**Background**

A toy brand that sells online wants a children's building kit: a small app-controlled rover with electronic modules that the child joins into a working circuit. Buyers are parents of children aged eight and up. Kits come back when something arrives broken or a child cannot finish the build.

**Goals**

- Looks like a planetary rover, with a head turned by hand, cargo space and surfaces to decorate.
- Drives and steers from a phone at 0.5 m/s or more on hard indoor floors.
- Stops by itself before any part of it touches a wall ahead.
- Carries 15 g on a powered arm that swings through at least 140 degrees.
- Plays sounds and shows a two-digit number.
- A child builds it, takes it apart and rebuilds it without tools.
- No way of joining the modules may damage them.
- Pushing it by hand at 1 m/s, or holding its wheels, does no harm.

**Constraints**

- 50,000 kits a year. A middle-priced product: cost matters, but less than a build that works first time.
- Built size within 450 x 360 x 320 mm; under 550 g with its battery.
- Every piece must fit a parcel 60 mm deep inside, and survive a 1 m drop in it.
- One 9 V battery, IEC 6LR61 (48.5 x 26.5 x 17.5 mm), changed without dismantling the body, for half an hour's driving.
- Wheels and arm must fit the common toy cross axle, 4.8 mm across with 1.8 mm ribs.
- Toy safety to EN 71 and EN 62115, including small parts; radio approval for the markets served.
- The maker designs, tests and packs. It buys from printers and packaging firms, moulders, metalworkers, textile and wood suppliers, and electronics assemblers.

---

## What the brief asks of the numbers

I budget 450 g for the built rover, with its centre of mass about 24.5 mm behind the wheel axle. Both are estimates to be checked on a scale.

- **Rolling:** at a resistance of 5 %, 0.05 x 0.45 x 9.81 = 0.22 N.
- **Starting at 2 m/s²:** 0.45 x 2 + 0.22 = 1.1 N.
- **Arm:** 15 g of load, plus a generous 10 g of arm and claw, at 88.5 mm: 0.025 x 9.81 x 0.0885 = 0.022 N m.
- **Pushed by hand:** the motors become generators.
- **Parcel:** nothing may be deeper than 60 mm when it lies down.

## A body that must travel flat

| Choice | Options | Outcome |
|---|---|---|
| Body | Moulded tubs; folded card | A cargo box 182 x 66 x 65 mm is too deep for the parcel in any position if it is moulded. Card travels flat and takes print. |
| Drive | Four driven wheels; two and a caster | Four need two more gearmotors, about 50 g, and must skid to turn. Two steer by their speed difference. |
| Module joints | Plugs only; magnets | Plugs between all modules mean more small parts to align. Magnets pull the faces together, and can be made to refuse a wrong joint. |
| Module seats | Holes in card only; moulded pegboard | 0.6 mm card holds light modules on a wall, but not a gearmotor that carries the rover. |

The tray is 190 x 207 mm with 30 mm walls, its underside 52 mm above the floor. A tower 76 mm wide and 112 mm high stands at its front, folded from the same blank. The tray's side and rear walls are doubled and locked by tabs, so no glue is needed. Head, cargo box, roof and claw are separate blanks.

Two ABS boards fill the tray with 5.7 mm sockets on a 6.8 mm grid. The gearmotors' feet pass through the card floor into the front board, so wheel loads reach plastic.

## Speed without lifting the tail

The wheels are 83 mm across. At 125 rpm they give π x 0.083 x 125 / 60 = 0.54 m/s; 60 mm wheels would give 0.39 m/s and fail.

An N20 motor turns at 12,000 rpm. Three stages of 10 to 30 teeth and one of 10 to 32 make 86.4 to 1, or 139 rpm unloaded. Rolling takes 0.22 x 0.0415 / 2 = 0.0046 N m per wheel, a tenth of stall torque at 55 % gear efficiency, which leaves about 125. Starting needs 1.1 x 0.0415 / 2 = 0.023 N m per wheel. The motor module limits the current to 0.2 A, which gives about 0.029 N m.

That limit also keeps the caster down. With the wheels held in reverse, the tail lifts at 0.45 x 9.81 x 0.0245 = 0.108 N m, less 0.020 with the load on a level arm. Two motors at their full 1 mN m stall would give 0.095 N m even at 55 % gear efficiency, enough to lift it with that load. Limited, they give 0.058 N m. On the move the tail lifts at about 3.2 m/s², so the firmware slows the rover at 2.

The output tooth sees 0.029 / 0.008 = 3.6 N. With a form factor of 0.3 that is 3.6 / (2.4 x 0.5 x 0.3) = 10 MPa, about a third of what acetal bears over millions of loads. The cross axle stands out on both sides of the case, so one gearmotor serves left and right. Round acetal bushes on it run in the case's bores.

The caster is a 22 mm ball in a tall cup, sized to keep the tray level.

## An arm beside the tower

A 9 g servo stands in a holder on the tower's left side. It gives 0.06 N m running against the 0.022 needed, and 0.16 at stall. It swings the arm 160 degrees, from 50 below level to 110 above. The claw is card wrapped round a 3.2 mm plastic bar, with fixed jaws.

## Joints that refuse to be wrong

- Outputs show north poles and inputs south poles, so like ends repel.
- Keys stand at 4.4 mm on outputs and 3.6 mm on inputs. Their recesses have only 0.2 mm of play, so two like faces cannot close.
- Magnets alone would still accept an upturned module. A bar 1.2 mm long over each output's contacts then holds the faces apart, while the sprung contacts stand only 0.35 mm proud.
- Each magnet steps from 3.5 to 2.5 mm and is moulded in, so it cannot be pulled out through the face.
- Bus, servo and motor leads have plugs of their own, which differ in pitch or number of ways.

## Power, sensing and leads

The 5 V loads at stall are two motors at 0.2 A, the servo at 0.6, the hub at 0.12 and about 0.04 for display and sensor: 1.2 A. The converter gives 2 A, behind a resettable fuse and a polarity guard.

At 1 m/s by hand a motor turns at 1 / 0.0415 x 86.4 = 2,080 rad/s, or 19,900 rpm, and makes about 8.3 V. A 5.6 V zener on each motor module is to take this. Through the motor's 16 ohm come (8.3 - 5.6) / 16 = 0.17 A, so it must be rated for 1 W. Like the converter, motor drivers and radio, it isn't drawn yet.

The sensor sees 300 mm. A level claw reaches 93 mm beyond it, and braking at 2 m/s² from the unloaded 0.6 m/s takes 0.6² / 4 = 0.09 m. That leaves about 120 mm for reaction time and for dark walls, which are seen later.

Leads to the right-hand sensor and motor pass a notch in the tray's right wall. The left motor's lead comes up through a socket.

## Making 50,000 kits

| Pieces | Material | Process and what it asks |
|---|---|---|
| Base, head, box, roof, claw | 0.6 mm card | Steel-rule die; slots at least 3 mm wide |
| Mounting boards, wheels, gearbox shells, holder, arm, mast, coupler, caster cup and ring | ABS | Injection moulding; drafted walls, slit pegs that spring |
| Gears, axles, bushes, servo hub | Acetal | Injection moulding; gates kept off teeth and journals |
| Motor pinions | PA6 | Injection moulding, gated on one face |
| Tyres | TPE | Injection moulding; tread only 0.3 mm deep, to strip |
| Module housings | ABS | Moulded round magnets and brass anchors |
| Contacts; anchors | Phosphor bronze; brass | Stamping |
| Circuit boards | FR4 | Etched and reflowed before housings go on |
| Speaker cover, board feet; power cover | ABS; PC | Injection moulding; studs staked on the boards |

Bought: motors, servo, caster ball, battery and snap, magnets, gear pins, screws, switches, jack, display digits, sensor, speaker, headers and plugs.

## What the factory does, and what the child does

The factory finishes modules and gearmotors, fits the tyres, and screws the servo into its holder. The child then:

1. folds the base, slides in the front board and lays in the rear one;
2. joins the modules and presses them home while the tray lies flat on the table;
3. presses gearmotors and caster in from below, then pushes on the wheels;
4. adds servo, claw, head, cargo box and roof;
5. stands the battery in the tower through its open back, where it is also changed.

## Check against the brief

| Target | Verdict |
|---|---|
| 450 x 360 x 320 mm | Met: about 395 long with the arm level, 319 over the wings, 287 high |
| Under 550 g | About 450 g estimated; to be weighed |
| 0.5 m/s, driven from a phone | Not shown: 0.54 on estimated losses, to be measured, with faster gearing if it falls short; the hub needs its radio, firmware and app |
| Stops before a wall | Square on, to be tested: the distances leave 120 mm. Missed at a wall slanting 45° |
| 15 g, 140 degrees | Met: 0.022 of 0.06 N m, 160 degrees |
| Head, cargo space, surfaces to decorate | Met: the head turns with its coupler in the tower's top, the box is 182 x 66 x 65 mm, and card takes pens and stickers |
| Sounds, two digits | Speaker and both digits are drawn; their circuits must be designed and tried |
| Built and rebuilt without tools | No tools needed, but the gearmotors and caster go in too hard; other push forces and card wear to be tested |
| No harmful joint | To be tested with children; keys, poles and bar keep the contacts of a wrong joint apart |
| Pushed at 1 m/s, wheels held | To be tested; a held motor is estimated at 70 °C inside its case |
| 6LR61, changed in place | Met: it lifts from a 26.9 x 17.9 mm opening and leaves by the tower's back |
| Half an hour's driving | To be tested: 550 mAh / 300 mA = 1.8 h on paper, but such a cell gives less at this draw |
| Cross axle | Met as drawn: bores 4.86 mm across with 1.86 mm slots and crush ribs; first mouldings must confirm the fit |
| 60 mm parcel | Met piece by piece: the deepest lies about 30 mm high |
| 1 m drop, EN 71, EN 62115, radio | Magnets too strong for EN 71-1; small parts need the under-threes warning; the rest to be tested |
| Cost | Not costed: needs suppliers' quotes, and a price limit from the brand |

The brand has yet to say whether it takes these weak spots:

- The claw stops about 54 mm above the floor, so it cannot pick things off it.
- The caster's ring clears the floor by 5.5 mm, which rules out deep carpet.
- There is no stop button; the power switch cuts the drives.

## Strong magnets, stiff feet, a blind left side

Of these cures the model that follows has only the feet that grip two by two instead of all four. The rest is still to be done, and all three faults hold up its release:

- Small modules can be swallowed, magnets and all. At about 0.5 T and the magnet's full width of 3.5 mm the flux index is 0.5² x 9.6 = 2.4 T²mm², over EN 71-1's 0.5. Weaker magnets must bring it under, and the contacts' pressure must be worked out again to suit.
- Four gripping feet on a gearmotor would need an estimated 95 N together, and the caster's four like pegs about as much. So on each only two opposite ones grip, and the other two, 0.1 mm thinner than their sockets, locate. That leaves 95 / 2 = 48 N, still a hard push for an eight-year-old. The fit of the gripping ones must be eased until children of eight manage it in a trial, yet still hold when the rover is lifted.
- The sensor sits at the right and may miss a narrow object in front of the claw. At a wall slanting 45° the claw, about 150 mm to its left, comes 150 mm nearer, more than the 120 mm in hand. A second sensor must go on the left, at the cost of one more module and its wire; the servo module must make room for it, and the lowered claw must stay out of its view.

design.py (build123d, millimetres) builds the pieces and their assembly, and ends with product, the parts list, where each made piece names the folder of its shop programs. Its other words: bodies: what moves as one, the first standing still; joins: how the copies of a body hold; joints: a tree, each at 0 in the pose drawn; holds_by: the pair that keeps a setting, or hand, or load; lifts_off: kept on by its weight, or free to be pulled out; stops: copies that meet at the end of a range; couples: gears, screws, belts and cables; rolls: how it runs on the floor; cables: drawn only; order: each copy with the way it comes from, and how far; show: about six seconds of the product at work; along: threaded on before the wire is fixed; yearly: how many are made in a year; spec: the ratings, loads, sizes and flows of such a product; drives: what moves each axis; tools: tool points with their payload. Part 1 of 2:

FILE: design.py
"""Card-bodied rover kit: two driven wheels, a ball caster, a servo claw and a chain of magnetic modules."""
import math
from collections import namedtuple

from build123d import *

# ---- Grid, fits and draft
PITCH = 6.8                      # socket grid
SOCKET_D = 5.7
TIGHT, FINE = 0.09, 0.03         # interference of pushed-in plastic fits, and of those on small pins
PEG_D = SOCKET_D + TIGHT
PEG_BORE, PEG_SLIT = 3.8, 1.2    # the pegs of gearmotor, caster and servo holder are hollow and slit, so that they spring
DECK_SLIT = 3.4                  # in the pegs that go into a mounting board four at a time
LEAD_IN = 0.3
DRAFT = 1
CROSS_D, CROSS_RIB = 4.8, 1.8    # toy cross axle standard
CROSS_PLAY, CRUSH_W, CRUSH_L = 0.06, 0.4, 3     # a cross bore is free on its faces, and grips at four crush ribs

# ---- Card
CARD = 0.6
CREASE_R = CARD
SET = CREASE_R + CARD            # from a square fold's outer face to where its panel is flat
PLAY = 0.3                       # between layers that tuck into each other
TUCK = CARD + PLAY
DOUBLE = 2 * SET                 # over a wall that is folded back on itself
BITE = 0.3                       # card is cut so much under what is pushed into it
SLIT = 3                         # narrowest slot of the cutting die

# ---- Tray and tower; heights from the tray's underside
FLOOR_Z = 52
TRAY_X, TRAY_FRONT, TRAY_REAR, TRAY_H = 95, -50, 157, 30
EAR_L = 100
LOCK_L, LOCK_Y = 60, 55          # tabs of the inner strips
NOTCH_Y, NOTCH_Z = (-32, 6), 10.5
FLOOR_WINDOW = 20
LEAD_WINDOW_AT = (68, -33)
TOWER_X, TOWER_FRONT, TOWER_BACK, TOWER_H = 38, -62, -24, 112
TOWER_HEEL, TOWER_KNEE, TOWER_SKIRT = -14, -31, 32
GUSSET_X, GUSSET_H = 56, 41
SHELF_Z, SHELF_WING = 12, 60
MAST_Y = -43

# ---- Mounting boards
DECK_COLUMNS, DECK_ROWS, DECK_T = 27, 14, 5      # half sockets on the long edges make a whole row at the seam
DECK_W, DECK_L = 185, 101.7
DECK_FIRST_ROW = -42.6
DECK_Z = FLOOR_Z + CARD + DECK_T


def row(n):
    """Y of the n-th row of sockets."""
    return DECK_FIRST_ROW + n * PITCH


# ---- Wheels
TYRE_R, TYRE_W, TYRE_WALL = 41.5, 11.5, 2.5
TYRE_STRETCH = 0.02              # the tyre is moulded so much under its seats
TREAD_COUNT, TREAD_W, TREAD_DEPTH, CROWN_W, SHOULDER_R = 72, 2.7, 0.3, 7.5, 1.8     # the pockets are only so deep that they strip from the mould
RIM_R, RIM_WALL = 33.5, 1.6
WEB_Z, WEB_T = 0.5, 2
WHEEL_HOLES = ((22, 12.5, 4, 45), (22, 8.2, 4, 0), (10, 3, 8, 22.5))   # circle, hole, count, first angle
WHEEL_BOSS_D, WHEEL_BOSS_L = 8, 14
WHEEL_X, AXLE_Y, AXLE_Z = 110, 4, TYRE_R

# ---- Gearmotor, about its output axle
GEARBOX_X = 12 * PITCH
CASE_X, CASE_R, CASE_END, CASE_WALL = 13, FLOOR_Z - AXLE_Z, 56.5, 1.5
CASE_FEET = [(s * PITCH, row(n) - AXLE_Y) for s, n in ((-1, 7), (1, 9), (-1, 9), (1, 7))]     # the first two grip
CASE_SCREWS, BOSS_D, RIB_T, SCREW_SINK = ((9.5, 15.3), (-4.5, 51.5)), 4.6, 1.2, 1.9
CASE_DOWELS, DOWEL_D, DOWEL_L, DOWEL_PLAY = ((-10.2, 20), (10.2, 50)), 1.8, 1.8, 0.14
LEAD_X, LEAD_DEPTH = -9.2, 0.8   # the notch in the tail's rim, where the shells pinch the motor's lead
MODULE, PINION_TEETH, WHEEL_TEETH, OUTPUT_TEETH, SHIFT, BACKLASH = 0.5, 10, 30, 32, 0.4, 0.1     # 86.4 to 1 in four stages
STAGE, LAST_STAGE = WHEEL_TEETH / PINION_TEETH, OUTPUT_TEETH / PINION_TEETH
*PIN_Y, MOTOR_Y = [MODULE / 2 * (PINION_TEETH + OUTPUT_TEETH + k * (PINION_TEETH + WHEEL_TEETH)) for k in range(4)]
PINION_W, GEAR_W, GEAR_STEP, END_PLAY = 3.2, 2.4, 2.9, 0.2
GEAR_X = [-2 + k * GEAR_STEP for k in range(3)]      # pinion ends of the compound gears, from the axle back
OUTPUT_X = GEAR_X[0] + PINION_W - GEAR_STEP
PIN_D, PIN_L = 1.5, 10
PILLAR_W, PILLAR_L = 3.6, 3.1
MOTOR_FACE, SADDLES_X = 5, (-6.5, 1)
MOTOR_D, MOTOR_FLATS, MOTOR_L, MOTOR_BOSS, MOTOR_SHAFT = 12, 10, 15, 4, 1    # N20 can
SHAFT_FLAT = 0.8
GATE_R, GATES, DIMPLE_D, DIMPLE_DEPTH = 4.6, 3, 2.4, 0.4     # the marks of a wheel's pin gates lie under its face
AXLE_L, COLLAR_L = 61, 1.5       # it stands out on both sides, so that one gearmotor serves left and right
BUSH_D, BUSH_FLANGE, BUSH_L, BUSH_COLLAR, BUSH_X = 7.4, 9, 4.3, 1.2, 10.1
PILOT_D = 1.7                    # for 2.2 tapping screws

# ---- Caster, under the holes in the floor; it is as tall as a level tray needs
CASTER_Y = row(26)
BALL_D, CUP_WALL, CUP_PLAY = 22, 1.2, 0.3
RING_FOOT, CUP_MOUTH, RING_TOP, LEDGE_Z = -5.5, -1, 1, 8        # heights about the ball's centre
CUP_R, LIP_R = BALL_D / 2 + CUP_PLAY + CUP_WALL, BALL_D / 2 - 0.8
LEDGE_W, FINGER_W, FINGER_T, FINGERS, FINGER_PLAY = 0.7, 5, 1.1, 3, 0.15     # the ring's catches
RING_INSIDE = [(CUP_R + 2 * FINGER_PLAY, RING_TOP), (CUP_R + FINGER_PLAY, CUP_MOUTH), (CUP_R - CUP_WALL, CUP_MOUTH), (LIP_R, RING_FOOT + 0.9), (LIP_R, RING_FOOT)]
CASTER_PEGS = ((PITCH, 0), (-PITCH, 0), (0, PITCH), (0, -PITCH))     # the first two grip

# ---- Mast and head
COUPLER_D, COUPLER_H, SPIGOT_D, SPIGOT_L, COUPLER_STOP = 7.4, 13, 6.8, 4.5, 5.5
MAST_L = 117
HEAD_W, HEAD_H, HEAD_D, HEAD_Z, HEAD_TURN = 76, 50.5, 46, 209, -41
EYE_D, EYE_X = 19, 18.3

# ---- Cargo box and roof
BOX_X, BOX_FRONT, BOX_REAR, BOX_H = 91, 88, 154, 65
ROOF_X, ROOF_FRONT, ROOF_REAR, ROOF_CORNER = 94, 61, 244, 25
HATCH_X, HATCH_Y = 32, (96, 132)
HOOK_Z, HOOK_L, HOOK_FOLD = -4.8, 3.4, 160     # lips that spring out 0.8 under the lid
WING_L, WING_RISE, WING_TIP_Y, WING_CORNER = 73, 27, (145, 241), 18

# ---- Servo and claw
HOLDER_Y, HOLDER_Z = -41.5, 140.5
HOLDER_W, HOLDER_L, HOLDER_H, HOLDER_WALL, FLANGE_L, FLANGE_T = 20.4, 26.2, 23, 1.3, 35, 2
SERVO_W, SERVO_L, SERVO_BELOW, SERVO_ABOVE, SERVO_BOSS = 12, 22.5, 16, 6.7, 4     # 9 g micro servo
SERVO_EAR, SERVO_EAR_L, SERVO_SCREWS, SERVO_OFFSET = 2.4, 32.4, 14, 5.3
SERVO_BOSS_L = 6
SERVO_LEAD_Z, BOOT_W, HOLDER_PEG_L = -13, 4, 4.5     # the lead leaves the end under the output
SPLINE_D, SPLINE_L, SPLINE_TEETH = 4.8, 3.2, 20
HUB_D, HUB_L, HUB_GAP, STUB_L = 7.8, 4.6, 0.5, 9
HUB_FROM = TOWER_X + HOLDER_H + SERVO_ABOVE + SERVO_BOSS + HUB_GAP
CLAW_X, CLAW_RISE = 80, 20
CLAW_REACH, CLAW_R, CLAW_BORE, CLAW_MOUTH = 88.5, 24, 24, 9
SHANK_W, SHANK_FROM, SHANK_TO, CLAW_TAIL = 27, 10, 69, 15
ARM_T, ARM_W, ARM_L, ARM_BARS = 3.2, 12, 64, (17, 58)

# ---- Module connector: mating face at x = 0, standing on z = 0
SNAP_W, SNAP_H, SNAP_T, FOOT_L = 19.6, 11, 4.2, 3
BOARD_Z, BOARD_T, BOARD_W = 4, 1.6, 19
BOARD_TOP = BOARD_Z + BOARD_T
ARCH_H = 2                       # between the legs; lower than the board, which lies on its crown
PRONG_GAP, BEAD_H, PEG_EASE = 2.2, 1.4, 0.1        # a peg's two prongs begin at the arch's height, and grip only at their beads
TONGUE_W, TONGUE_L, GLUE_GAP = 11.6, 3.2, 0.16
MAGNET_D, MAGNET_L, MAGNET_Y, MAGNET_Z = 3.5, 2.9, 6.3, 8.35
NOSE_D, NOSE_L = 2.5, 1          # the step that keeps a magnet in its housing
DISH_D, DISH_FLOOR_D, DISH_DEPTH = 4.1, 2.9, 0.5     # round each nose, where a collar of the mould holds the magnet
KEY_W, KEY_H, KEY_L, KEY_Y, KEY_PLAY = 1.7, 2.8, 1.6, 7.8, 0.2
KEY_Z = {True: 4.4, False: 3.6}  # on outputs and on inputs
BAR_W, BAR_T, BAR_L, BAR_Z = 6.8, 1, 1.2, 9.6        # over an output's contacts; it enters an input only the right way up
BAY_W, BAY_DEPTH = 1.6, SNAP_T - TONGUE_L
CONTACT_T, CONTACT_W, CONTACT_PITCH, CONTACT_L, CONTACT_H, CONTACT_R = 0.2, 1.3, 2.6, 6.8, 5.2, 0.6
TAIL_W, BARB, BARB_X, GROOVE_PLAY = 0.9, 0.06, 1.8, 0.04
ANCHOR_T, ANCHOR_W, ANCHOR_H, ANCHOR_X, ANCHOR_Y, ANCHOR_R = 0.3, 1.6, 1.8, 2, 4.8, 0.3
PAD_FROM = SNAP_T + 1.2          # the solder keeps this far from the mating face, clear of the plastic

# ---- Parts on the boards
# Bus, servo and motor leads each have a plug that fits no other's header: plug, ways, pitch, width, length, height, upright
HEADERS = {"Header": ("Lead plug", 3, 1, 5, 4.2, 2.9, False), "Servo header": ("Servo plug", 3, 1.25, 5.5, 4.7, 3.2, True),
           "Motor header": ("Motor plug", 2, 1.25, 4.25, 4.7, 3.2, True)}
PLUG_OUT, CORE_PITCH, CORE_D = 1.2, 1, 0.9
DIGIT_W, DIGIT_H, DIGIT_T = 9.2, 12.5, 7
SWITCHES = {"Switch": (3.5, 8, 3.2, 2), "Direction switch": (3.5, 12, 3.2, 3), "Display switch": (6, 13, 5, 2)}     # width, length, height, positions
SWITCH_STEP = 2
INFRARED = (2.7, 6, 2)
JACK_L, JACK_W, JACK_AXIS, BARREL_D, BARREL_L, GRIP_D, GRIP_L = 16, 8, 4.2, 5.5, 9, 7.4, 14     # 5.5 x 2.1 DC plug
GRILLE_W, GRILLE_CORNER, GRILLE_H, GRILLE_WALL, GRILLE_PIN = 22, 4.5, 11, 1.5, 1.4
SPEAKER_D, SPEAKER_H = 17, 8
COVER_L, COVER_H, COVER_WALL, COVER_PIN = 14, 5, 1.2, 1.4
FOOT_TOP, FOOT_PIN, STUD_PLAY, STAKE_D = 1.3, 1.8, 0.15, 1.6     # a staked head is so many studs wide
BATTERY_W, BATTERY_T, BATTERY_H, STUD_H, STUD_PITCH = 26.5, 17.5, 45.5, 3, 12.7     # IEC 6LR61
BATTERY_Y = -37

# ---- Where the chains stand: mating planes in x, and heights
SENSOR_X, SENSOR_L, WALL_CHAIN_Z = -84.2, 4 * PITCH, 69.8
NUMBER_L, NUMBER_Z, NUMBER_PORT = 7 * PITCH, 75.5, (3 * PITCH, 12)
SERVO_BIT_X, SERVO_BIT_L = 55, 3 * PITCH
MOTOR_BIT_L, WIRE_L, SPLIT_L = 4 * PITCH, 11, 14
POWER_AT, POWER_L = (-9 * PITCH, row(2)), 37
POWER_POSTS = [(5 * PITCH, s * PITCH) for s in (-1, 1)]
COVER_PINS = [(24.4, -6.6), (24.4, 6.6), (35.1, 0)]
HUB_AT, HUB_SIDE = (-5 * PITCH, row(7)), 8 * PITCH
GRILLE_AT, JACK_X = (18, 21), 18.5
SHOULDER = SNAP_T + 0.5          # where a board widens behind its connector
GRILLE_PINS = [(s * (GRILLE_W - GRILLE_CORNER - GRILLE_WALL * math.sqrt(0.5)) / 2,) * 2 for s in (-1, 1)]

# Each kind of board: its extent (x0, x1, y0, y1), its connectors (x, y, facing, output) and its holes (x, y, diameter)
EDGE, INLET, OUTLET = BOARD_W / 2, (0, 0, 180, False), (0, 0, 180, True)
BOARDS = {
    "Wire board": ((SHOULDER, WIRE_L, -EDGE, EDGE), [OUTLET], []),
    "Wire input board": ((SHOULDER, WIRE_L, -EDGE, EDGE), [INLET], []),
    "Splitter board": ((SHOULDER, SPLIT_L, -EDGE, EDGE), [INLET], []),
    "Power board": ((SHOULDER, POWER_L, -EDGE, EDGE), [OUTLET], [*[(x, y, FOOT_PIN) for x, y in POWER_POSTS], *[(x, y, COVER_PIN) for x, y in COVER_PINS]]),
    "Sensor board": ((SHOULDER, SENSOR_L - SHOULDER, -EDGE, EDGE), [INLET, (SENSOR_L, 0, 0, True)], []),
    "Number board": ((SHOULDER, NUMBER_L - SHOULDER, -EDGE, EDGE), [INLET, (NUMBER_L, 0, 0, True), (*NUMBER_PORT, 90, False)], []),
    "Servo board": ((SHOULDER, SERVO_BIT_L - SHOULDER, -EDGE, EDGE), [INLET, (SERVO_BIT_L, 0, 0, True)], []),
    "Motor board": ((SHOULDER, MOTOR_BIT_L - SHOULDER, -EDGE, EDGE), [INLET, (MOTOR_BIT_L, 0, 0, True)], []),
    "Hub board": ((SHOULDER, HUB_SIDE - SHOULDER) * 2,
                  [(0, 3 * PITCH, 180, False), (3 * PITCH, 0, 270, False), (5 * PITCH, HUB_SIDE, 90, False),
                   (HUB_SIDE, 3 * PITCH, 0, True), (HUB_SIDE, 6 * PITCH, 0, True), (6 * PITCH, 0, 270, True)],
                  [(GRILLE_AT[0] + x, GRILLE_AT[1] + y, GRILLE_PIN) for x, y in GRILLE_PINS]),
}
# The bought parts that stand on each: piece, x, y, turn
FITTINGS = {
    **dict.fromkeys(("Wire board", "Wire input board"), [("Header", WIRE_L + 0.5, 0, 0)]),
    "Splitter board": [("Header", 10, s * EDGE, s * 90) for s in (-1, 1)],
    "Power board": [("Jack", JACK_X, -EDGE, -90), ("Switch", 9.3, 3.5, 0)],
    "Sensor board": [("Infrared sensor", SENSOR_L / 2, -1, 0)],
    "Number board": [("Display switch", 11.5, 0, 0), *[("Digit", 23.2 + k * (DIGIT_W + 0.2), -0.7, 0) for k in (0, 1)]],
    "Servo board": [("Servo header", SERVO_BIT_L / 2, -6.5, 90), ("Switch", SERVO_BIT_L / 2, 1.5, 0)],
    "Motor board": [("Motor header", 16.5, -6, 90), ("Direction switch", 8, 0, 0)],
    "Hub board": [("Speaker", *GRILLE_AT, 0)],
}


# ================================================================ Folded card
Panel = namedtuple("Panel", "plane face shift")
Crease = namedtuple("Crease", "parent start along out spans angle radius")


def allowance(angle, radius):
    """Length of flat card that a fold takes up."""
    return math.radians(abs(angle)) * (radius + CARD / 2)


class Blank:
    """A card blank as a tree of panels. A panel's outline is drawn in the view that faces it: (x, y), (x, z) or (y, z)."""

    def __init__(self, plane, outline, **cuts):
        self.panels, self.creases = [], []
        self.root = self.panel(plane, Vector(), outline, **cuts)

    def panel(self, plane, shift, outline, holes=(), windows=(), keys=(), view=None):
        """holes: (u, v, diameter); windows: (u, v, width, height); keys: (u, v, side) of a square hole that stands on a corner."""
        if view is None:
            view = max((Plane.XY, Plane.XZ, Plane.YZ), key=lambda p: abs(p.z_dir.dot(plane.z_dir)))
            view = view.offset(plane.origin.dot(view.z_dir))
        with BuildSketch(view) as sketch:
            Polygon(*anticlockwise(outline), align=None)
            for u, v, d in holes:
                with Locations((u, v)):
                    Circle(d / 2, mode=Mode.SUBTRACT)
            for u, v, w, h in windows:
                with Locations((u, v)):
                    RectangleRounded(w, h, 1, mode=Mode.SUBTRACT)
            for u, v, side in keys:
                with Locations((u, v)):
                    RectangleRounded(side, side, 0.5, rotation=45, mode=Mode.SUBTRACT)
        self.panels.append(Panel(plane, sketch.sketch, shift))
        return self.panels[-1]

    def fold(self, parent, line, angle, outline, radius=CREASE_R, slanted=False, **cuts):
        """Folds a panel off the parent's edge; line holds the ends of the crease's stretches, and a positive angle folds inward."""
        up = parent.plane.z_dir
        ends = [p - up * (p - parent.plane.origin).dot(up) for p in map(Vector, line)]
        along = (ends[-1] - ends[0]).normalized()
        out = along.cross(up)
        if parent.face.face().is_inside((ends[0] + ends[1]) / 2 + out * 0.1):
            ends, along, out = ends[::-1], -along, -out
        marks = [(p - ends[0]).dot(along) for p in ends]
        crease = Crease(parent, ends[0], along, out, list(zip(marks[::2], marks[1::2])), angle, radius)
        self.creases.append(crease)
        axis = crease_axis(crease)
        turned = lambda v: v.rotate(Axis((0, 0, 0), axis.direction), abs(angle))
        moved = lambda p: axis.position + turned(p - axis.position)
        plane = Plane(moved(parent.plane.origin), turned(parent.plane.x_dir), turned(up))
        shift = parent.shift + Vector(out.dot(parent.plane.x_dir), out.dot(parent.plane.y_dir)) * allowance(angle, radius)
        view = None
        if slanted:      # drawn as (x or y along a level crease, distance from it)
            u, away = Vector(abs(along.X), abs(along.Y), 0), turned(out)
            view = Plane(moved(ends[0] - u * ends[0].dot(u)), u, u.cross(away))
        return self.panel(plane, shift, outline, view=view, **cuts)


def crease_axis(crease):
    up = crease.parent.plane.z_dir
    if crease.angle > 0:
        return Axis(crease.start + up * (CARD + crease.radius), -crease.along)
    return Axis(crease.start - up * crease.radius, crease.along)


def anticlockwise(points):
    area = sum(a[0] * b[1] - a[1] * b[0] for a, b in zip(points, [*points[1:], points[0]]))
    return list(points) if area > 0 else list(points)[::-1]


def span(u0, u1, v0, v1):
    return [(u0, v0), (u1, v0), (u1, v1), (u0, v1)]


def symmetric(half):
    """An outline from its half on +u."""
    return [*half, *[(-u, v) for u, v in reversed(half)]]


def tucked(u0, u1, root, tip, taper=2):
    """A flap from root to tip in v that narrows, to slide in."""
    return [(u0, root), (u1, root), (u1 - taper, tip), (u0 + taper, tip)]


def swapped(points):
    return [(v, u) for u, v in points]


def peg_holes(u, v, du=PITCH, dv=PITCH, d=PEG_D - BITE):
    return [(u + a * du, v + b * dv, d) for a in (-1, 1) for b in (-1, 1)]


def folded(blank):
    with BuildPart() as card:
        for panel in blank.panels:
            extrude(panel.face, CARD, dir=panel.plane.z_dir)
        for crease in blank.creases:
            for start, end in crease.spans:
                with BuildSketch(Plane(crease.start + crease.along * start, crease.along, crease.out)):
                    Rectangle(end - start, CARD, align=Align.MIN)
                revolve(axis=crease_axis(crease), revolution_arc=abs(crease.angle))
    return card.part


def base_blank():
    """Tray and tower in one blank, joined by a bridge at the front; z = 0 is the underside."""
    x, rear, tx, front = TRAY_X - SET, TRAY_REAR - SET, TOWER_X - SET, TOWER_FRONT + SET
    brim, strip_foot, lock_foot = TRAY_H - SET, CARD + 0.1, 0.1
    lock_x, lock_y = TRAY_X - DOUBLE + CARD + PLAY - SLIT / 2, TRAY_REAR - DOUBLE + CARD + PLAY - SLIT / 2
    blank = Blank(
        Plane.XY, symmetric([(tx, front), (tx, TRAY_FRONT + PLAY), (x, TRAY_FRONT + PLAY), (x, rear)]),
        holes=[(u, CASTER_Y + v, PEG_D + 2 * PLAY) for u, v in CASTER_PEGS],
        windows=[*[(s * GEARBOX_X, row(8), FLOOR_WINDOW, FLOOR_WINDOW) for s in (-1, 1)], (*LEAD_WINDOW_AT, FLOOR_WINDOW, FLOOR_WINDOW),
                 *[(s * lock_x, LOCK_Y, SLIT, LOCK_L + 2) for s in (-1, 1)], (0, lock_y, LOCK_L + 2, SLIT)])
    floor = blank.root

    def strip(u0, u1, lock):
        return [(u0, brim), (u0, strip_foot), (lock - LOCK_L / 2, strip_foot), (lock - LOCK_L / 2, lock_foot),
                (lock + LOCK_L / 2, lock_foot), (lock + LOCK_L / 2, strip_foot), (u1, strip_foot), (u1, brim)]

    # Tower front, with the holes for the display's feet
    number_z = NUMBER_Z - FLOOR_Z
    port_x, port_z = NUMBER_PORT[0] - NUMBER_L / 2, number_z + NUMBER_PORT[1]
    face = blank.fold(floor, [(-tx, front, 0), (tx, front, 0)], 90, span(-tx, tx, SET, TOWER_H - SET),
                      holes=[*peg_holes(0, number_z, NUMBER_L / 2), *[(port_x + s * PITCH, port_z, PEG_D - BITE) for s in (-1, 1)]])

    # Tower top, folded back under itself over the sides' flaps; then the lining, the battery shelf and its wings
    top_r, back, lx = CREASE_R + 0.2, TOWER_BACK - SET - 0.2, tx - TUCK
    mast_holes = [(0, MAST_Y, SPIGOT_D - BITE), *peg_holes(0, MAST_Y)]
    top = blank.fold(face, [(-tx, 0, TOWER_H - SET), (tx, 0, TOWER_H - SET)], 90, span(-tx, tx, front, back), holes=mast_holes)
    under = blank.fold(top, [(-lx, back, 0), (lx, back, 0)], 180, span(-lx, lx, front + TUCK, back), radius=top_r, holes=mast_holes)
    lining_top = TOWER_H - 2 * top_r - CARD - SET
    lining = blank.fold(under, [(-lx, front + TUCK, 0), (lx, front + TUCK, 0)], -90, span(-lx, lx, SHELF_Z + SET, lining_top),
                        windows=[(port_x, port_z, 22, 8)], holes=peg_holes(0, number_z, NUMBER_L / 2, d=PEG_D + 2 * PLAY))
    shelf_back = TOWER_HEEL - 2
    shelf = blank.fold(lining, [(-lx, 0, SHELF_Z + SET), (lx, 0, SHELF_Z + SET)], -90, span(-lx, lx, front + TUCK, shelf_back),
                       windows=[(0, BATTERY_Y, BATTERY_W + 0.4, BATTERY_T + 0.4)])
    rake = math.atan2(TOWER_HEEL - TOWER_BACK, TOWER_H - TOWER_SKIRT)
    spine = lambda z: TOWER_HEEL - SET - (z - TOWER_SKIRT) * math.tan(rake)
    for s in (-1, 1):
        wing_top = SHELF_Z + SHELF_WING
        blank.fold(shelf, [(s * lx, front + TUCK + 2, 0), (s * lx, shelf_back, 0)], -90,
                   [(front + TUCK + 2, SHELF_Z + SET), (shelf_back, SHELF_Z + SET), (shelf_back, TOWER_SKIRT), (spine(wing_top) - 2, wing_top), (front + TUCK + 2, wing_top)])

    for s in (-1, 1):
        # Tower side, doubled along its raked rear edge, with a flap under the top
        eave = TOWER_H - SET - (CARD + 0.15) * (1 if s < 0 else 2)
        step, crown = TRAY_FRONT - CREASE_R, TOWER_H - 6
        servo_holes = peg_holes(HOLDER_Y, HOLDER_Z - FLOOR_Z) if s > 0 else []
        side = blank.fold(face, [(s * tx, 0, SET), (s * tx, 0, eave)], 90,
                          [(front, SET), (step, SET), (step, GUSSET_H + SLIT), (step + SLIT, GUSSET_H + SLIT), (TOWER_KNEE + 2, TOWER_SKIRT + 1), (spine(TOWER_SKIRT + 1), TOWER_SKIRT + 1), (spine(eave), eave), (front, eave)],
                          holes=servo_holes)
        blank.fold(side, [(0, spine(TOWER_SKIRT + 1), TOWER_SKIRT + 1), (0, spine(crown), crown)], 180,
                   [(spine(TOWER_SKIRT + 1), TOWER_SKIRT + 1), (spine(crown), crown), (front + 3, crown), (front + 3, TOWER_SKIRT - 8)], holes=servo_holes)
        blank.fold(side, [(0, front + 2, eave), (0, back - 1, eave)], 90, span(s * tx, -s * (tx - 2), front + 2, back - 1),
                   windows=[(0, MAST_Y, FLOOR_WINDOW + 1, FLOOR_WINDOW + 1)])

        # Front wall with its gusset, and the ear that goes into the side wall
        root, ear_x = TOWER_X + CREASE_R, x - TUCK
        chain = (SENSOR_X + SENSOR_L / 2, SENSOR_L / 2) if s < 0 else (SERVO_BIT_X + SERVO_BIT_L / 2, SERVO_BIT_L / 2)
        wall = blank.fold(side, [(0, step, SET), (0, step, GUSSET_H)], -90,
                          [(s * root, SET), (s * ear_x, SET), (s * ear_x, TRAY_H), (s * GUSSET_X, TRAY_H), (s * root, GUSSET_H)],
                          holes=peg_holes(chain[0], WALL_CHAIN_Z - FLOOR_Z, chain[1]))
        notch = [(sum(NOTCH_Y) / 2, TRAY_H, NOTCH_Y[1] - NOTCH_Y[0], 2 * (TRAY_H - NOTCH_Z))] if s < 0 else []
        ear_z = (SET + PLAY, brim - PLAY)
        blank.fold(wall, [(s * ear_x, 0, z) for z in ear_z], 90, span(TRAY_FRONT + SET, TRAY_FRONT + EAR_L, *ear_z), windows=notch)

    # Rear wall, doubled, with its two ears
    wall = blank.fold(floor, [(-ear_x, rear, 0), (ear_x, rear, 0)], 90, span(-ear_x, ear_x, SET, brim))
    inner_x = TRAY_X - DOUBLE - PLAY
    blank.fold(wall, [(-inner_x, 0, brim), (inner_x, 0, brim)], 180, strip(-inner_x, inner_x, 0))
    for s in (-1, 1):
        blank.fold(wall, [(s * ear_x, 0, z) for z in ear_z], 90, span(TRAY_REAR - EAR_L, rear, *ear_z))

    # Side walls, folded over the ears; the right one has a notch for the leads
    for s in (-1, 1):
        y0, y1 = TRAY_FRONT + PLAY, rear - SET
        notch = [(sum(NOTCH_Y) / 2, TRAY_H, NOTCH_Y[1] - NOTCH_Y[0], 2 * (TRAY_H - NOTCH_Z))] if s < 0 else []
        wall = blank.fold(floor, [(s * x, y0, 0), (s * x, y1, 0)], 90, span(y0, y1, SET, brim), windows=notch)
        marks = [y0 + SET, *(NOTCH_Y if s < 0 else ()), y1]
        blank.fold(wall, [(0, y, brim) for y in marks], 180, strip(y0 + SET, y1, LOCK_Y), windows=notch)
    return blank


def make_base():
    return folded(base_blank())


def head_blank():
    """A box with two eyes. Lid, bottom and the flaps of back and sides all lie on the mast, which so keeps it shut."""
    x, y, top = HEAD_W / 2 - SET, HEAD_D / 2 - SET, HEAD_H - SET
    blank = Blank(Plane((0, -HEAD_D / 2, 0), (1, 0, 0), (0, 1, 0)), span(-x, x, SET, top), holes=[(s * EYE_X, HEAD_H / 2, EYE_D) for s in (-1, 1)])
    square = (math.sqrt(CROSS_D ** 2 - CROSS_RIB ** 2) + CROSS_RIB) * math.sqrt(0.5) - BITE
    tight, loose, past = [(0, 0, square)], [(0, 0, CROSS_D + 2 * PLAY)], 10
    lid = blank.fold(blank.root, [(-x, 0, top), (x, 0, top)], 90, span(-x, x, -y, y), keys=tight)
    back = blank.fold(lid, [(-x, y, 0), (x, y, 0)], 90, span(-x, x, SET + TUCK, top))
    blank.fold(back, [(-x + 2, 0, SET + TUCK), (x - 2, 0, SET + TUCK)], 90, tucked(-x + 2, x - 2, y, -past), holes=loose)
    blank.fold(blank.root, [(-x, 0, SET), (x, 0, SET)], 90, span(-x, x, -y, y), keys=tight)
    for s, layer in ((-1, 1), (1, 2)):
        eave, rear = top - layer * TUCK, y - TUCK
        side = blank.fold(blank.root, [(s * x, 0, SET), (s * x, 0, eave)], 90, span(-y, rear, SET, eave))
        blank.fold(side, [(0, rear, SLIT), (0, rear, eave - SLIT)], 90, swapped(tucked(SLIT, eave - SLIT, s * x, s * (x - 10))))
        blank.fold(side, [(0, 2 - y, eave), (0, rear - 2, eave)], 90, swapped(tucked(2 - y, rear - 2, s * x, -s * past)), holes=loose)
    return blank


def make_head():
    return folded(head_blank())


def box_blank():
    """Front and rear each end in a lid with four peg holes; the roof's hooks pass through both, and lock them. The caster's pegs locate the floor."""
    x, y0, y1, top = BOX_X - SET, BOX_FRONT + SET, BOX_REAR - SET, BOX_H - SET
    blank = Blank(Plane.XY, span(-x, x, y0, y1), holes=[(u, CASTER_Y + v, PEG_D + PLAY) for u, v in CASTER_PEGS])
    beyond = SLIT / 2 - CARD / 2 - PLAY
    cuts = {"holes": peg_holes(0, (BOX_FRONT + BOX_REAR) / 2 - 1),
            "windows": [(0, y + s * beyond, 2 * (HATCH_X - SLIT) + 2.4, SLIT) for y, s in zip(HATCH_Y, (-1, 1))]}
    front = blank.fold(blank.root, [(-x, y0, 0), (x, y0, 0)], 90, span(-x, x, SET, top - TUCK))
    blank.fold(front, [(-x, 0, top - TUCK), (x, 0, top - TUCK)], 90, span(-x, x, y0, y1 - 2), **cuts)
    rear = blank.fold(blank.root, [(-x, y1, 0), (x, y1, 0)], 90, span(-x, x, SET, top))
    blank.fold(rear, [(-x, 0, top), (x, 0, top)], 90, span(-x, x, BOX_FRONT, y1), **cuts)
    for s in (-1, 1):
        eave, a, b = top - 2 * TUCK, y0 + TUCK, y1 - TUCK
        side = blank.fold(blank.root, [(s * x, a, 0), (s * x, b, 0)], 90, span(a, b, SET, eave))
        blank.fold(side, [(0, a + 1, eave), (0, b - 1, eave)], 90, swapped(tucked(a + 1, b - 1, s * x, s * (x - 20))))
        for y in (a, b):
            blank.fold(side, [(0, y, SET + 2), (0, y, eave - 1)], 90, swapped(tucked(SET + 2, eave - 1, s * x, s * (x - 14))))
    return blank


def make_cargo_box():
    return folded(box_blank())


def roof_blank():
    """A mock solar array with two swept wings; two hooked tabs fold down from its hatch."""
    root_end, tab_x = ROOF_REAR - ROOF_CORNER, HATCH_X - SLIT
    y0, y1 = HATCH_Y[0] - SET + CARD / 2, HATCH_Y[1] + SET - CARD / 2
    blank = Blank(Plane.XY, symmetric([(ROOF_X, ROOF_FRONT), (ROOF_X, root_end), (ROOF_X - ROOF_CORNER - 3, ROOF_REAR)]),
                  windows=[(0, (y0 + y1) / 2, 2 * HATCH_X, y1 - y0)])
    for s in (-1, 1):
        blank.fold(blank.root, [(s * ROOF_X, ROOF_FRONT, 0), (s * ROOF_X, root_end, 0)], WING_RISE,
                   [(ROOF_FRONT, 0), (root_end, 0), (WING_TIP_Y[1], WING_CORNER), (WING_TIP_Y[1], WING_L), (WING_TIP_Y[0], WING_L)], slanted=True)
    for y in (y0, y1):
        tab = blank.fold(blank.root, [(-tab_x, y, 0), (tab_x, y, 0)], -90, span(-tab_x, tab_x, HOOK_Z, -CREASE_R))
        blank.fold(tab, [(-tab_x, 0, HOOK_Z), (tab_x, 0, HOOK_Z)], -HOOK_FOLD, span(-tab_x, tab_x, 0, HOOK_L), slanted=True)
    return blank


def make_roof():
    return folded(roof_blank())


def claw_blank():
    """Two like jaws, doubled at the tail, with flaps that wrap the arm; x runs out from the servo's axis."""
    # Stickers hold the flaps down on the far jaw; they aren't drawn
    y, across, tail = SHANK_W / 2 - SET, CLAW_R * math.cos(math.radians(30)), -CLAW_TAIL
    half = [(tail, y), (CLAW_REACH - across + 0.5, y), (CLAW_REACH, CLAW_R), (CLAW_REACH + across, CLAW_R / 2),
            (CLAW_REACH + across, CLAW_MOUTH / 2), (CLAW_REACH, CLAW_MOUTH / 2)]
    outline = [*half, *[(u, -v) for u, v in reversed(half)]]
    holes = [(CLAW_REACH, 0, CLAW_BORE), (0, 0, CROSS_D + 0.2)]
    blank = Blank(Plane.XY, outline, holes=holes)
    blank.fold(blank.root, [(tail, -y, 0), (tail, y, 0)], 180, outline, radius=ARM_T / 2, holes=holes)
    depth, end = ARM_T + 2 * CARD + 0.1 - CREASE_R, SHANK_TO - 3
    for s in (-1, 1):
        edge = blank.fold(blank.root, [(SHANK_FROM, s * y, 0), (end, s * y, 0)], 90, span(SHANK_FROM, end, SET, depth))
        blank.fold(edge, [(SHANK_FROM, 0, depth), (end, 0, depth)], 90, tucked(SHANK_FROM, end, s * y, s * (y - 6), 5))
    return blank


def make_claw():
    return folded(claw_blank())


# ================================================================ Mouldings
ON = (Align.CENTER, Align.CENTER, Align.MIN)
UNDER = (Align.CENTER, Align.CENTER, Align.MAX)
SLOPE = math.tan(math.radians(DRAFT))


def cross(less=0.0):
    """Section of the cross axle, or of a bore for it."""
    with BuildSketch() as section:
        Rectangle(2 * CROSS_D, CROSS_RIB - less)
        Rectangle(CROSS_RIB - less, 2 * CROSS_D)
        Circle((CROSS_D - less) / 2, mode=Mode.INTERSECT)
    return section.sketch


def ribbed_cross():
    """Section of a bore that grips the cross axle, with a crush rib in the end of each groove."""
    bore = cross(-CROSS_PLAY)
    with BuildSketch() as ribs:
        for turn in (0, 90):
            Rectangle(2 * CROSS_D, CRUSH_W, rotation=turn)
        Circle((CROSS_D - TIGHT) / 2, mode=Mode.SUBTRACT)
    with BuildSketch() as section:
        add(bore)
        add(ribs.sketch, mode=Mode.SUBTRACT)
    return section.sketch


def drafted_cross(seat, end, less=0.0, grows=1):
    """A length of cross section that leaves a gripping seat with draft."""
    more = 1.2 * abs(end - seat) * SLOPE * grows
    with BuildPart() as length:
        loft([Pos(Z=seat) * cross(less), Pos(Z=end) * cross(less - more)], ruled=True)
    return length.part


def turned(profile):
    """A half section (r, z) to revolve about z."""
    with BuildSketch(Plane.XZ) as section:
        Polygon(*anticlockwise(profile), align=None)
    return section.sketch


def peg(length, slit, d=PEG_D):
    """Stands on z = 0. It grips over a foot's length; what is longer tapers, and only locates."""
    r, bore, lean, nose = d / 2, PEG_BORE / 2, length * SLOPE * 0.7, length - LEAD_IN
    flank = [(r, nose)] if nose <= FOOT_L else [(r, FOOT_L), (r - 0.15, nose)]
    with BuildPart() as pin:
        revolve(turned([(0, -0.5), (r, -0.5), *flank, (flank[-1][0] - LEAD_IN, length), (bore, length), (bore - lean, 0.2), (0, 0.2)]), Axis.Z)
        with BuildSketch(Plane.XZ):
            Polygon(*symmetric([(slit / 2 - lean, 0.2), (slit / 2, length)]), align=None)
        extrude(amount=PEG_D, both=True, mode=Mode.SUBTRACT)
    return pin.part


def pegs(places, face, length, slit=PEG_SLIT, d=PEG_D):
    one = peg(length, slit, d)
    return [face * Pos(x, y) * one for x, y in places]


def deck_pegs(places, face, length):
    """Four pegs for a mounting board. The first two stand opposite each other and grip; the others only locate, which halves the push."""
    return [*pegs(places[:2], face, length, DECK_SLIT), *pegs(places[2:], face, length, DECK_SLIT, SOCKET_D - PEG_EASE)]


def make_mounting_board():
    columns = [(k - (DECK_COLUMNS - 1) / 2) * PITCH for k in range(DECK_COLUMNS)]
    rows = [(k - (DECK_ROWS - 1) / 2) * PITCH for k in range(DECK_ROWS)]
    with BuildSketch() as outline:
        RectangleRounded(DECK_W, DECK_L, 0.4)
        with GridLocations(PITCH, (DECK_ROWS + 1) * PITCH, DECK_COLUMNS, 2):
            Circle(SOCKET_D / 2, mode=Mode.SUBTRACT)
    sockets = [Wire.make_circle(SOCKET_D / 2, Plane((x, y, 0))) for x in columns for y in rows]
    with BuildPart() as board:
        extrude(Face(outline.face().outer_wire(), sockets), DECK_T, dir=(0, 0, 1), clean=False)
    return board.part


def make_wheel():
    """The face looks to +z. An outer ring carries the tread; the rim carries the tyre's beads."""
    w, bed, ring = TYRE_W / 2, TYRE_R - TYRE_WALL, TYRE_W / 2 - TYRE_WALL
    inner, face, lean = RIM_R - RIM_WALL, WEB_Z + WEB_T, 0.1
    with BuildPart() as wheel:
        with BuildSketch(Plane.XZ) as section:
            Polygon((0, -WHEEL_BOSS_L), (WHEEL_BOSS_D / 2, -WHEEL_BOSS_L), (WHEEL_BOSS_D / 2 + 0.3, WEB_Z), (inner - lean, WEB_Z), (inner + lean, -w),
                    (RIM_R - lean, -w), (RIM_R, WEB_Z), (bed - RIM_WALL, WEB_Z), (bed - RIM_WALL + lean, -ring), (bed - lean / 2, -ring), (bed, WEB_Z),
                    (bed - lean / 2, ring), (bed - RIM_WALL + lean, ring), (bed - RIM_WALL, face), (RIM_R, face), (RIM_R - lean, w), (inner + lean, w),
                    (inner - lean, face), (0, face), align=None)
            fillet([v for v in section.vertices() if abs(v.X - inner + lean) < 0.01], 1.8)
            fillet([v for v in section.vertices() if abs(abs(v.Y) - w) < 0.01], 0.5)
        revolve(axis=Axis.Z)
        for circle, d, count, first in WHEEL_HOLES:
            with PolarLocations(circle, count, first):
                Cylinder(d / 2, TYRE_W, mode=Mode.SUBTRACT)
        fillet([e for e in wheel.edges().filter_by(GeomType.CIRCLE) if abs(e.arc_center.Z - face) < 0.01 and e.radius < RIM_R / 2], 0.4)
        extrude(Pos(Z=face) * ribbed_cross(), -CRUSH_L, mode=Mode.SUBTRACT)
        add(drafted_cross(face - CRUSH_L, -WHEEL_BOSS_L, -CROSS_PLAY), mode=Mode.SUBTRACT)
        with Locations((0, 0, -WHEEL_BOSS_L)):
            Cone(CROSS_D / 2 + LEAD_IN, 1, CROSS_D / 2 + LEAD_IN - 1, align=ON, mode=Mode.SUBTRACT)
    return wheel.part


def make_tyre():
    """Shallow pockets between two smooth shoulders make its tread."""
    w, ring = TYRE_W / 2, TYRE_W / 2 - TYRE_WALL
    bed, bead = [r * (1 - TYRE_STRETCH) for r in (TYRE_R - TYRE_WALL, RIM_R)]
    with BuildPart() as pocket:
        with BuildSketch(Plane.YZ.offset(TYRE_R - TREAD_DEPTH)):
            Rectangle(TREAD_W - TREAD_DEPTH, CROWN_W - TREAD_DEPTH)
        extrude(amount=2 * TREAD_DEPTH, taper=-25)
    with BuildPart() as tyre:
        with BuildSketch(Plane.XZ) as section:
            Polygon((bead, -w), (TYRE_R, -w), (TYRE_R, w), (bead, w), (bead, ring), (bed, ring), (bed, -ring), (bead, -ring), align=None)
            fillet(section.vertices().group_by(Axis.X)[-1], SHOULDER_R)
        revolve(axis=Axis.Z)
        with PolarLocations(0, TREAD_COUNT, 180 / TREAD_COUNT):
            add(pocket.part, mode=Mode.SUBTRACT)
    return tyre.part


def gear_section(teeth):
    """Involute teeth of 20 degrees. Pinions are shifted out, with a tooth on x; wheels are shifted in, with a gap there."""
    pinion, pressure = teeth == PINION_TEETH, math.radians(20)
    shift, pitch_r = SHIFT if pinion else -SHIFT, MODULE * teeth / 2
    base, root, tip = pitch_r * math.cos(pressure), pitch_r + MODULE * (shift - 1.25), pitch_r + MODULE * (shift + (0.8 if pinion else 1))
    involute = lambda a: math.tan(a) - a
    thick = MODULE * (math.pi / 2 + 2 * shift * math.tan(pressure)) - BACKLASH / 2
    half = lambda r: thick / 2 / pitch_r + involute(pressure) - involute(math.acos(min(base / r, 1)))
    with BuildSketch() as section:
        with BuildLine():
            for k in range(teeth):
                step = 2 * math.pi / teeth
                at = lambda r, side, n=0: Vector(r, 0).rotate(Axis.Z, math.degrees((k + n + (0 if pinion else 0.5)) * step + side * half(r)))
                for side in (-1, 1):
                    Line(at(root, side), at(base, side))
                    ThreePointArc(at(base, side), at((base + tip) / 2, side), at(tip, side))
                Line(at(tip, -1), at(tip, 1))
                Line(at(root, 1), at(root, -1, 1))
        make_face()
    return section.sketch


def shaft_section(less=0.0):
    """The motor's shaft with its flat, or a bore that grips it."""
    with BuildSketch() as section:
        Circle((MOTOR_SHAFT - less) / 2)
        with Locations((SHAFT_FLAT - MOTOR_SHAFT / 2, 0)):
            Rectangle(MOTOR_SHAFT, MOTOR_SHAFT, align=(Align.MIN, Align.CENTER), mode=Mode.SUBTRACT)
    return section.sketch


def make_pinion():
    with BuildPart() as pinion:
        extrude(gear_section(PINION_TEETH), PINION_W, dir=(0, 0, 1))
        extrude(shaft_section(FINE), PINION_W, mode=Mode.SUBTRACT)
    return pinion.part


def gate_places():
    return [Vector(GATE_R, 0).rotate(Axis.Z, 360 * k / GATES) for k in range(GATES)]


def dimples(face):
    with BuildPart() as hollows:
        with Locations([place + Vector(0, 0, face) for place in gate_places()]):
            Cone(DIMPLE_D / 2 - DIMPLE_DEPTH / 2, DIMPLE_D / 2, DIMPLE_DEPTH, align=UNDER)
    return hollows.part


def make_compound_gear():
    marks = dimples(PINION_W + GEAR_W)
    with BuildPart() as gear:
        extrude(gear_section(PINION_TEETH), PINION_W, dir=(0, 0, 1))
        extrude(Pos(Z=PINION_W) * gear_section(WHEEL_TEETH), GEAR_W, dir=(0, 0, 1))
        Cylinder(PIN_D / 2 + 0.04, PINION_W + GEAR_W, align=ON, mode=Mode.SUBTRACT)
        add(marks, mode=Mode.SUBTRACT)
    return gear.part


def make_output_gear():
    """It is pressed up to a collar of the axle, and a bush up to its hub."""
    hub, marks = BUSH_X + OUTPUT_X, dimples(GEAR_W)
    with BuildPart() as gear:
        extrude(gear_section(OUTPUT_TEETH), GEAR_W, dir=(0, 0, 1))
        Cone(BUSH_D / 2 - hub * SLOPE, BUSH_D / 2, hub, align=UNDER)
        extrude(Pos(Z=GEAR_W) * ribbed_cross(), -CRUSH_L, mode=Mode.SUBTRACT)
        add(drafted_cross(GEAR_W - CRUSH_L, -hub, -CROSS_PLAY), mode=Mode.SUBTRACT)
        add(marks, mode=Mode.SUBTRACT)
    return gear.part


def make_bush():
    """Plain bearing journal for the output axle; its collar takes the thrust."""
    r = BUSH_D / 2
    with BuildPart() as bush:
        revolve(turned([(0, 0), (BUSH_FLANGE / 2, 0), (BUSH_FLANGE / 2, BUSH_COLLAR), (r, BUSH_COLLAR), (r, BUSH_L - LEAD_IN), (r - LEAD_IN, BUSH_L), (0, BUSH_L)]), Axis.Z)
        extrude(ribbed_cross(), BUSH_L, mode=Mode.SUBTRACT)
    return bush.part


def cross_axle(length):
    r = CROSS_D / 2 + 0.1
    with BuildPart() as axle:
        extrude(cross(), length)
        revolve(turned([(0, 0), (r - 0.5, 0), (r, 0.5), (r, length - 0.5), (r - 0.5, length), (0, length)]), Axis.Z, mode=Mode.INTERSECT)
    return axle.part


def make_axle():
    """Two round collars are the shoulders of the output gear and of a bush; a push on either end goes through them to a bush and the case."""
    shaft = cross_axle(AXLE_L)
    with BuildPart() as axle:
        add(shaft)
        with Locations([(0, 0, AXLE_L / 2 + x) for x in (OUTPUT_X + GEAR_W, BUSH_X - COLLAR_L)]):
            Cylinder(CROSS_D / 2 + 0.05, COLLAR_L, align=ON)
    return axle.part


def make_mast():
    return cross_axle(MAST_L)


def motor_section(play=0.0):
    with BuildSketch(Plane.YZ) as section:
        Circle(MOTOR_D / 2 + play)
        Rectangle(MOTOR_FLATS + 2 * play, 2 * MOTOR_D, mode=Mode.INTERSECT)
    return section.sketch


def case_room(inset, side):
    """The gearbox's outside, or the room within, on one side of the plane of its axles."""
    r, end, x = CASE_R - inset, CASE_END - inset, CASE_X - inset
    with BuildPart() as room:
        with BuildSketch(Plane.YZ):
            with BuildLine():
                Polyline((0, side * r), (end - r * SLOPE, side * r), (end, 0), (-r, 0))
                RadiusArc((-r, 0), (0, side * r), side * r)
            make_face()
        extrude(amount=x + 1, both=True)
        with BuildSketch(Plane.XZ):
            Polygon(*anticlockwise(symmetric([(x, 0), (x - CASE_R * SLOPE, side * CASE_R)])), align=None)
        extrude(amount=2 * CASE_END, both=True, mode=Mode.INTERSECT)
        fillet([e for e in room.edges() if abs(e.center().Z) > 0.1 and (abs(e.center().X) > 1 or e.center().Y > 1)], 2.2 - inset)
    return room.part


def shell(side):
    """Half of the gearbox: pillars for the gear pins, saddles for the motor, two screw bosses and two posts for dowels."""
    depth = CASE_R - CASE_WALL + 0.3
    outside, room = case_room(0, side), case_room(CASE_WALL, side)
    with BuildPart() as half:
        add(outside)
        add(room, mode=Mode.SUBTRACT)
        with BuildSketch() as posts:
            for x, y in zip(GEAR_X, PIN_Y):
                for end in (x - END_PLAY - PILLAR_L / 2, x + PINION_W + GEAR_W + END_PLAY + PILLAR_L / 2):
                    with Locations((min(end, CASE_X - 2.1), y)):
                        Rectangle(PILLAR_L - 2 * max(end - CASE_X + 2.1, 0), PILLAR_W)
            with Locations([(x, MOTOR_Y) for x in (*SADDLES_X, MOTOR_FACE + 0.1 + RIB_T / 2)]):
                Rectangle(RIB_T, MOTOR_FLATS + 2 * RIB_T)
            with Locations(*CASE_SCREWS):
                Circle(BOSS_D / 2)
            with Locations(*CASE_DOWELS):
                Circle(DOWEL_D)
        for post in posts.faces():
            extrude(post if side > 0 else -post, depth, taper=-0.6)
        extrude(Pos(MOTOR_FACE - MOTOR_L, MOTOR_Y) * motor_section(), MOTOR_L, dir=(1, 0, 0), mode=Mode.SUBTRACT)
        with Locations((MOTOR_FACE + 1, MOTOR_Y, 0)):
            Cylinder(MOTOR_BOSS / 2, 3, rotation=(0, 90, 0), mode=Mode.SUBTRACT)
        with Locations([(x + (PINION_W + GEAR_W) / 2, y, 0) for x, y in zip(GEAR_X, PIN_Y)]):
            Cylinder((PIN_D - FINE) / 2, PIN_L + 0.2, rotation=(0, 90, 0), mode=Mode.SUBTRACT)
        Cylinder(BUSH_D / 2 + 0.1, 3 * CASE_X, rotation=(0, 90, 0), mode=Mode.SUBTRACT)
    return half.part

def make_lower_shell():
    """The motor goes in with its finished lead, whose cores lie side by side in a notch of the rim."""
    half, room, seat = shell(-1), case_room(CASE_WALL - 0.3, -1), SCREW_SINK - CASE_R
    with BuildPart() as collars:
        with Locations([(x, y, seat + RIB_T) for x, y in CASE_SCREWS]):
            Cone(BOSS_D / 2 + 1, BOSS_D / 2 + 0.9, SCREW_SINK + RIB_T, align=UNDER)
        add(room, mode=Mode.INTERSECT)
    with BuildPart() as lower:
        add([half, collars.part])
        with Locations(*CASE_SCREWS):
            Cone(1.2, 1.32, CASE_R, align=UNDER, mode=Mode.SUBTRACT)
        with Locations([(x, y, seat) for x, y in CASE_SCREWS]):
            Cylinder(BOSS_D / 2 - 0.05, SCREW_SINK, align=UNDER, mode=Mode.SUBTRACT)
        with Locations(*CASE_DOWELS):
            Cylinder((DOWEL_D + DOWEL_PLAY) / 2, DOWEL_L + 1, align=UNDER, mode=Mode.SUBTRACT)
        with BuildSketch(Plane.XZ.offset(-CASE_END)):
            with Locations((LEAD_X, 0)):
                Polygon(*anticlockwise(symmetric([(CORE_PITCH, -LEAD_DEPTH), (CORE_PITCH + LEAD_IN, 0)])), align=None)
        extrude(amount=CASE_WALL + 0.1, mode=Mode.SUBTRACT)
    return lower.part


def make_upper_shell():
    half, feet = shell(1), deck_pegs(CASE_FEET, Pos(Z=CASE_R), CARD + DECK_T)
    with BuildPart() as upper:
        add(half)
        add(feet)
        with Locations(*CASE_SCREWS):
            Cone(PILOT_D / 2 + 0.05, PILOT_D / 2 - 0.05, CASE_R - 2, align=ON, mode=Mode.SUBTRACT)
        with Locations(*CASE_DOWELS):
            Cylinder(DOWEL_D / 2, DOWEL_L, align=UNDER)
        chamfer(upper.edges().group_by(Axis.Z)[0], LEAD_IN)
    return upper.part


def make_caster_cup():
    """About the ball's centre: a column with four ribs that bear on the ball, and four pegs that reach into the cargo box."""
    top, inner = FLOOR_Z - BALL_D / 2, BALL_D / 2 + CUP_PLAY
    outer, mouth, lean = CUP_R, CUP_MOUTH, top * SLOPE
    feet = deck_pegs(CASTER_PEGS, Pos(Z=top), 2 * CARD + DECK_T + 1.2)
    with BuildPart() as cup:
        revolve(turned([(inner, mouth), (outer - LEAD_IN, mouth), (outer, mouth + LEAD_IN), (outer + LEDGE_W, LEDGE_Z), (outer - LEDGE_Z * SLOPE, LEDGE_Z),
                        (outer - lean, top), (0, top), (0, top - CUP_WALL), (inner - lean, top - CUP_WALL)]), Axis.Z)
        for turn in (45, 135):
            with BuildSketch(Plane.XY.offset(5).rotated((0, 0, turn))):
                Rectangle(2 * inner - 0.1, 1)
            with BuildSketch(Plane.XY.offset(top - 1).rotated((0, 0, turn))):
                Rectangle(2 * inner - 0.1, 1.7)
            loft()
        Sphere(BALL_D / 2 + 0.04, mode=Mode.SUBTRACT)
        add(feet)
    return cup.part


def ring_windows():
    """The ways through the ring by which the undersides of its hooks are moulded."""
    near, far = CUP_R - 0.4, CUP_R + LEDGE_W + FINGER_PLAY
    with BuildPart() as window:
        for z, more in ((RING_FOOT, 0.15), (LEDGE_Z + FINGER_PLAY, 0)):
            with BuildSketch(Plane.XY.offset(z)):
                with Locations(((near + far) / 2, 0)):
                    Rectangle(far - near + 2 * more, FINGER_W + 0.2 + 4 * more)
        loft()
    return [place * window.part for place in PolarLocations(0, FINGERS).local_locations]


def make_caster_ring():
    """Its lip keeps the ball in; three fingers snap over the cup's ledge."""
    hook, inner, catch = CUP_R + FINGER_PLAY, CUP_R + LEDGE_W + FINGER_PLAY, LEDGE_Z + FINGER_PLAY
    outer, tip, windows = inner + FINGER_T, catch + 2.4, ring_windows()
    with BuildPart() as finger:
        with BuildSketch(Plane.XZ):
            Polygon((inner, RING_TOP), (outer + 0.12, RING_TOP), (outer, tip), (inner + 0.2, tip), (hook, catch + 0.5), (hook, catch), (inner, catch), align=None)
        extrude(amount=FINGER_W, both=True)
        with BuildSketch(Plane.YZ):
            Polygon(*symmetric([(FINGER_W / 2 + 0.1, RING_TOP), (FINGER_W / 2, tip)]), align=None)
        extrude(amount=2 * outer, mode=Mode.INTERSECT)
    with BuildPart() as ring:
        revolve(turned([*RING_INSIDE, (LIP_R + CUP_WALL, RING_FOOT), (outer + 0.3, CUP_MOUTH - 0.8), (outer + 0.4, RING_TOP)]), Axis.Z)
        with PolarLocations(0, FINGERS):
            add(finger.part)
        add(windows, mode=Mode.SUBTRACT)
    return ring.part


def coupler_slit():
    with BuildSketch(Plane.XZ) as slit:
        Polygon(*symmetric([(0.62, -SPIGOT_L), (0.5, COUPLER_STOP - 1)]), align=None)
    return slit.sketch


def make_coupler():
    """Takes a cross axle from each end; its slit spigot is tight in the tower's top."""
    r, spigot = COUPLER_D / 2, SPIGOT_D / 2
    with BuildPart() as coupler:
        revolve(turned([(0, -SPIGOT_L), (spigot - 0.2, -SPIGOT_L), (spigot, 0.6 - SPIGOT_L), (spigot, 0), (r + 0.1, 0), (r - 0.05, COUPLER_H), (0, COUPLER_H)]), Axis.Z)
        extrude(Pos(Z=COUPLER_STOP) * ribbed_cross(), CRUSH_L, mode=Mode.SUBTRACT)      # a light grip: the mast is keyed, and stands on the stop
        add(drafted_cross(COUPLER_STOP + CRUSH_L, COUPLER_H, -CROSS_PLAY), mode=Mode.SUBTRACT)
        add(drafted_cross(COUPLER_STOP - 1, -SPIGOT_L, TIGHT), mode=Mode.SUBTRACT)
        extrude(coupler_slit(), COUPLER_D, both=True, mode=Mode.SUBTRACT)
    return coupler.part


def holder_cup(above=0.0):
    with BuildPart() as cup:
        with BuildSketch(Plane.XY.offset(HOLDER_H - FLANGE_T)):
            RectangleRounded(HOLDER_L, HOLDER_W, 2.2)
        extrude(amount=FLANGE_T + above - HOLDER_H, taper=DRAFT * 0.6)
    return cup.part


def lead_way():
    """The gap in the holder's end wall for the servo's lead. It is open to the rear, and runs out through the base to be moulded."""
    inside, roof = HOLDER_L / 2 - HOLDER_WALL, HOLDER_H + SERVO_LEAD_Z + 2.5
    with BuildPart() as gap:
        for z, x, y in ((0, inside - 0.9, BOOT_W / 2 + 1.2), (roof, inside - 0.25, BOOT_W / 2 + 0.6)):
            with BuildSketch(Plane.XY.offset(z)):
                Polygon(*span(x, HOLDER_L, -HOLDER_W, y), align=None)
        loft(ruled=True)
    return gap.part


def make_servo_holder():
    """A cup with a flange for the servo's ears and four pegs for the tower's side. The servo slides in from the rear, its lead under the upper boss."""
    neck, feet = HOLDER_H - FLANGE_T, pegs([(u, v) for u, v, _ in peg_holes(0, 0)], Rot(180, 0, 0), HOLDER_PEG_L)
    sill, gap = HOLDER_H - SERVO_BELOW - 1, lead_way()
    with BuildPart() as holder:
        add(holder_cup())
        with BuildSketch(Plane.XY.offset(neck)):
            RectangleRounded(FLANGE_L, HOLDER_W + 0.6, 2)
        extrude(amount=FLANGE_T)
        with Locations([(s * SERVO_SCREWS, 0, neck) for s in (-1, 1)]):
            Cone(BOSS_D / 2 - 0.1, BOSS_D / 2, SERVO_BOSS_L, align=UNDER)
        for y in (-1, 1):
            with BuildSketch(Plane.XZ.offset(y * (HOLDER_W / 2 - 3))):
                Polygon(*symmetric([(HOLDER_L / 2 - 0.3, neck - 3), (FLANGE_L / 2 - 0.8, neck)]), align=None)
            extrude(amount=RIB_T / 2, both=True)
        with BuildSketch(Plane.XY.offset(HOLDER_H)):
            RectangleRounded(HOLDER_L - 2 * HOLDER_WALL, HOLDER_W - 2 * HOLDER_WALL, 1)
        extrude(amount=HOLDER_WALL - HOLDER_H, taper=DRAFT * 0.6, mode=Mode.SUBTRACT)
        with BuildSketch(Plane.XZ):
            Polygon(*symmetric([(HOLDER_L / 2 - HOLDER_WALL - 0.15, sill), (HOLDER_L / 2 - HOLDER_WALL + 0.05, HOLDER_H)]), align=None)
        extrude(amount=HOLDER_W, mode=Mode.SUBTRACT)
        add(gap, mode=Mode.SUBTRACT)
        with Locations([(s * SERVO_SCREWS, 0, HOLDER_H) for s in (-1, 1)]):
            Cylinder(PILOT_D / 2, FLANGE_T + SERVO_BOSS_L, align=UNDER, mode=Mode.SUBTRACT)
        add(feet)
    return holder.part


def spline(less=0.0):
    with BuildSketch() as section:
        Polygon(*[Vector((SPLINE_D - less) / 2 - 0.2 * (k % 2), 0).rotate(Axis.Z, 180 * k / SPLINE_TEETH) for k in range(2 * SPLINE_TEETH)], align=None)
    return section.sketch


def make_servo_hub():
    """A splined socket with a cross stub."""
    r, seat = HUB_D / 2, CLAW_X + CARD - HUB_FROM
    with BuildPart() as hub:
        revolve(turned([(0, 0), (r, 0), (r - 0.06, HUB_L - 0.6), (r - 0.6, HUB_L), (0, HUB_L)]), Axis.Z)
        add(drafted_cross(seat, HUB_L))
        extrude(Pos(Z=seat) * cross(), ARM_T - 0.2)
        add(drafted_cross(seat + ARM_T - 0.2, HUB_L + STUB_L, grows=-6))
        extrude(spline(TIGHT), SPLINE_L - HUB_GAP, mode=Mode.SUBTRACT)
    return hub.part


def make_arm():
    """A holed bar whose two cross bars fill the claw's sleeve."""
    with BuildPart() as arm:
        with BuildSketch():
            SlotCenterPoint((ARM_L / 2 - ARM_W / 4, 0), (0, 0), ARM_W)
            with Locations([(x, 0) for x in ARM_BARS]):
                RectangleRounded(6, SHANK_W - 2 * CARD + BITE, 1.5)
        extrude(amount=ARM_T)
        chamfer([e for e in arm.edges() if abs(e.center().Z - ARM_T / 2) > 1], 0.45)
        with Locations([(8 * k, 0, 0) for k in range(1, 8)]):
            Cylinder(CROSS_D / 2 + 0.1, ARM_T, align=ON, mode=Mode.SUBTRACT)
        extrude(ribbed_cross(), ARM_T, mode=Mode.SUBTRACT)
    return arm.part


CONTACT_PLACES = [Pos(0, k * CONTACT_PITCH, BOARD_Z - CONTACT_T) for k in (-1, 0, 1)]
ANCHOR_PLACES = [Pos(-ANCHOR_X, s * ANCHOR_Y, BOARD_Z) for s in (-1, 1)]
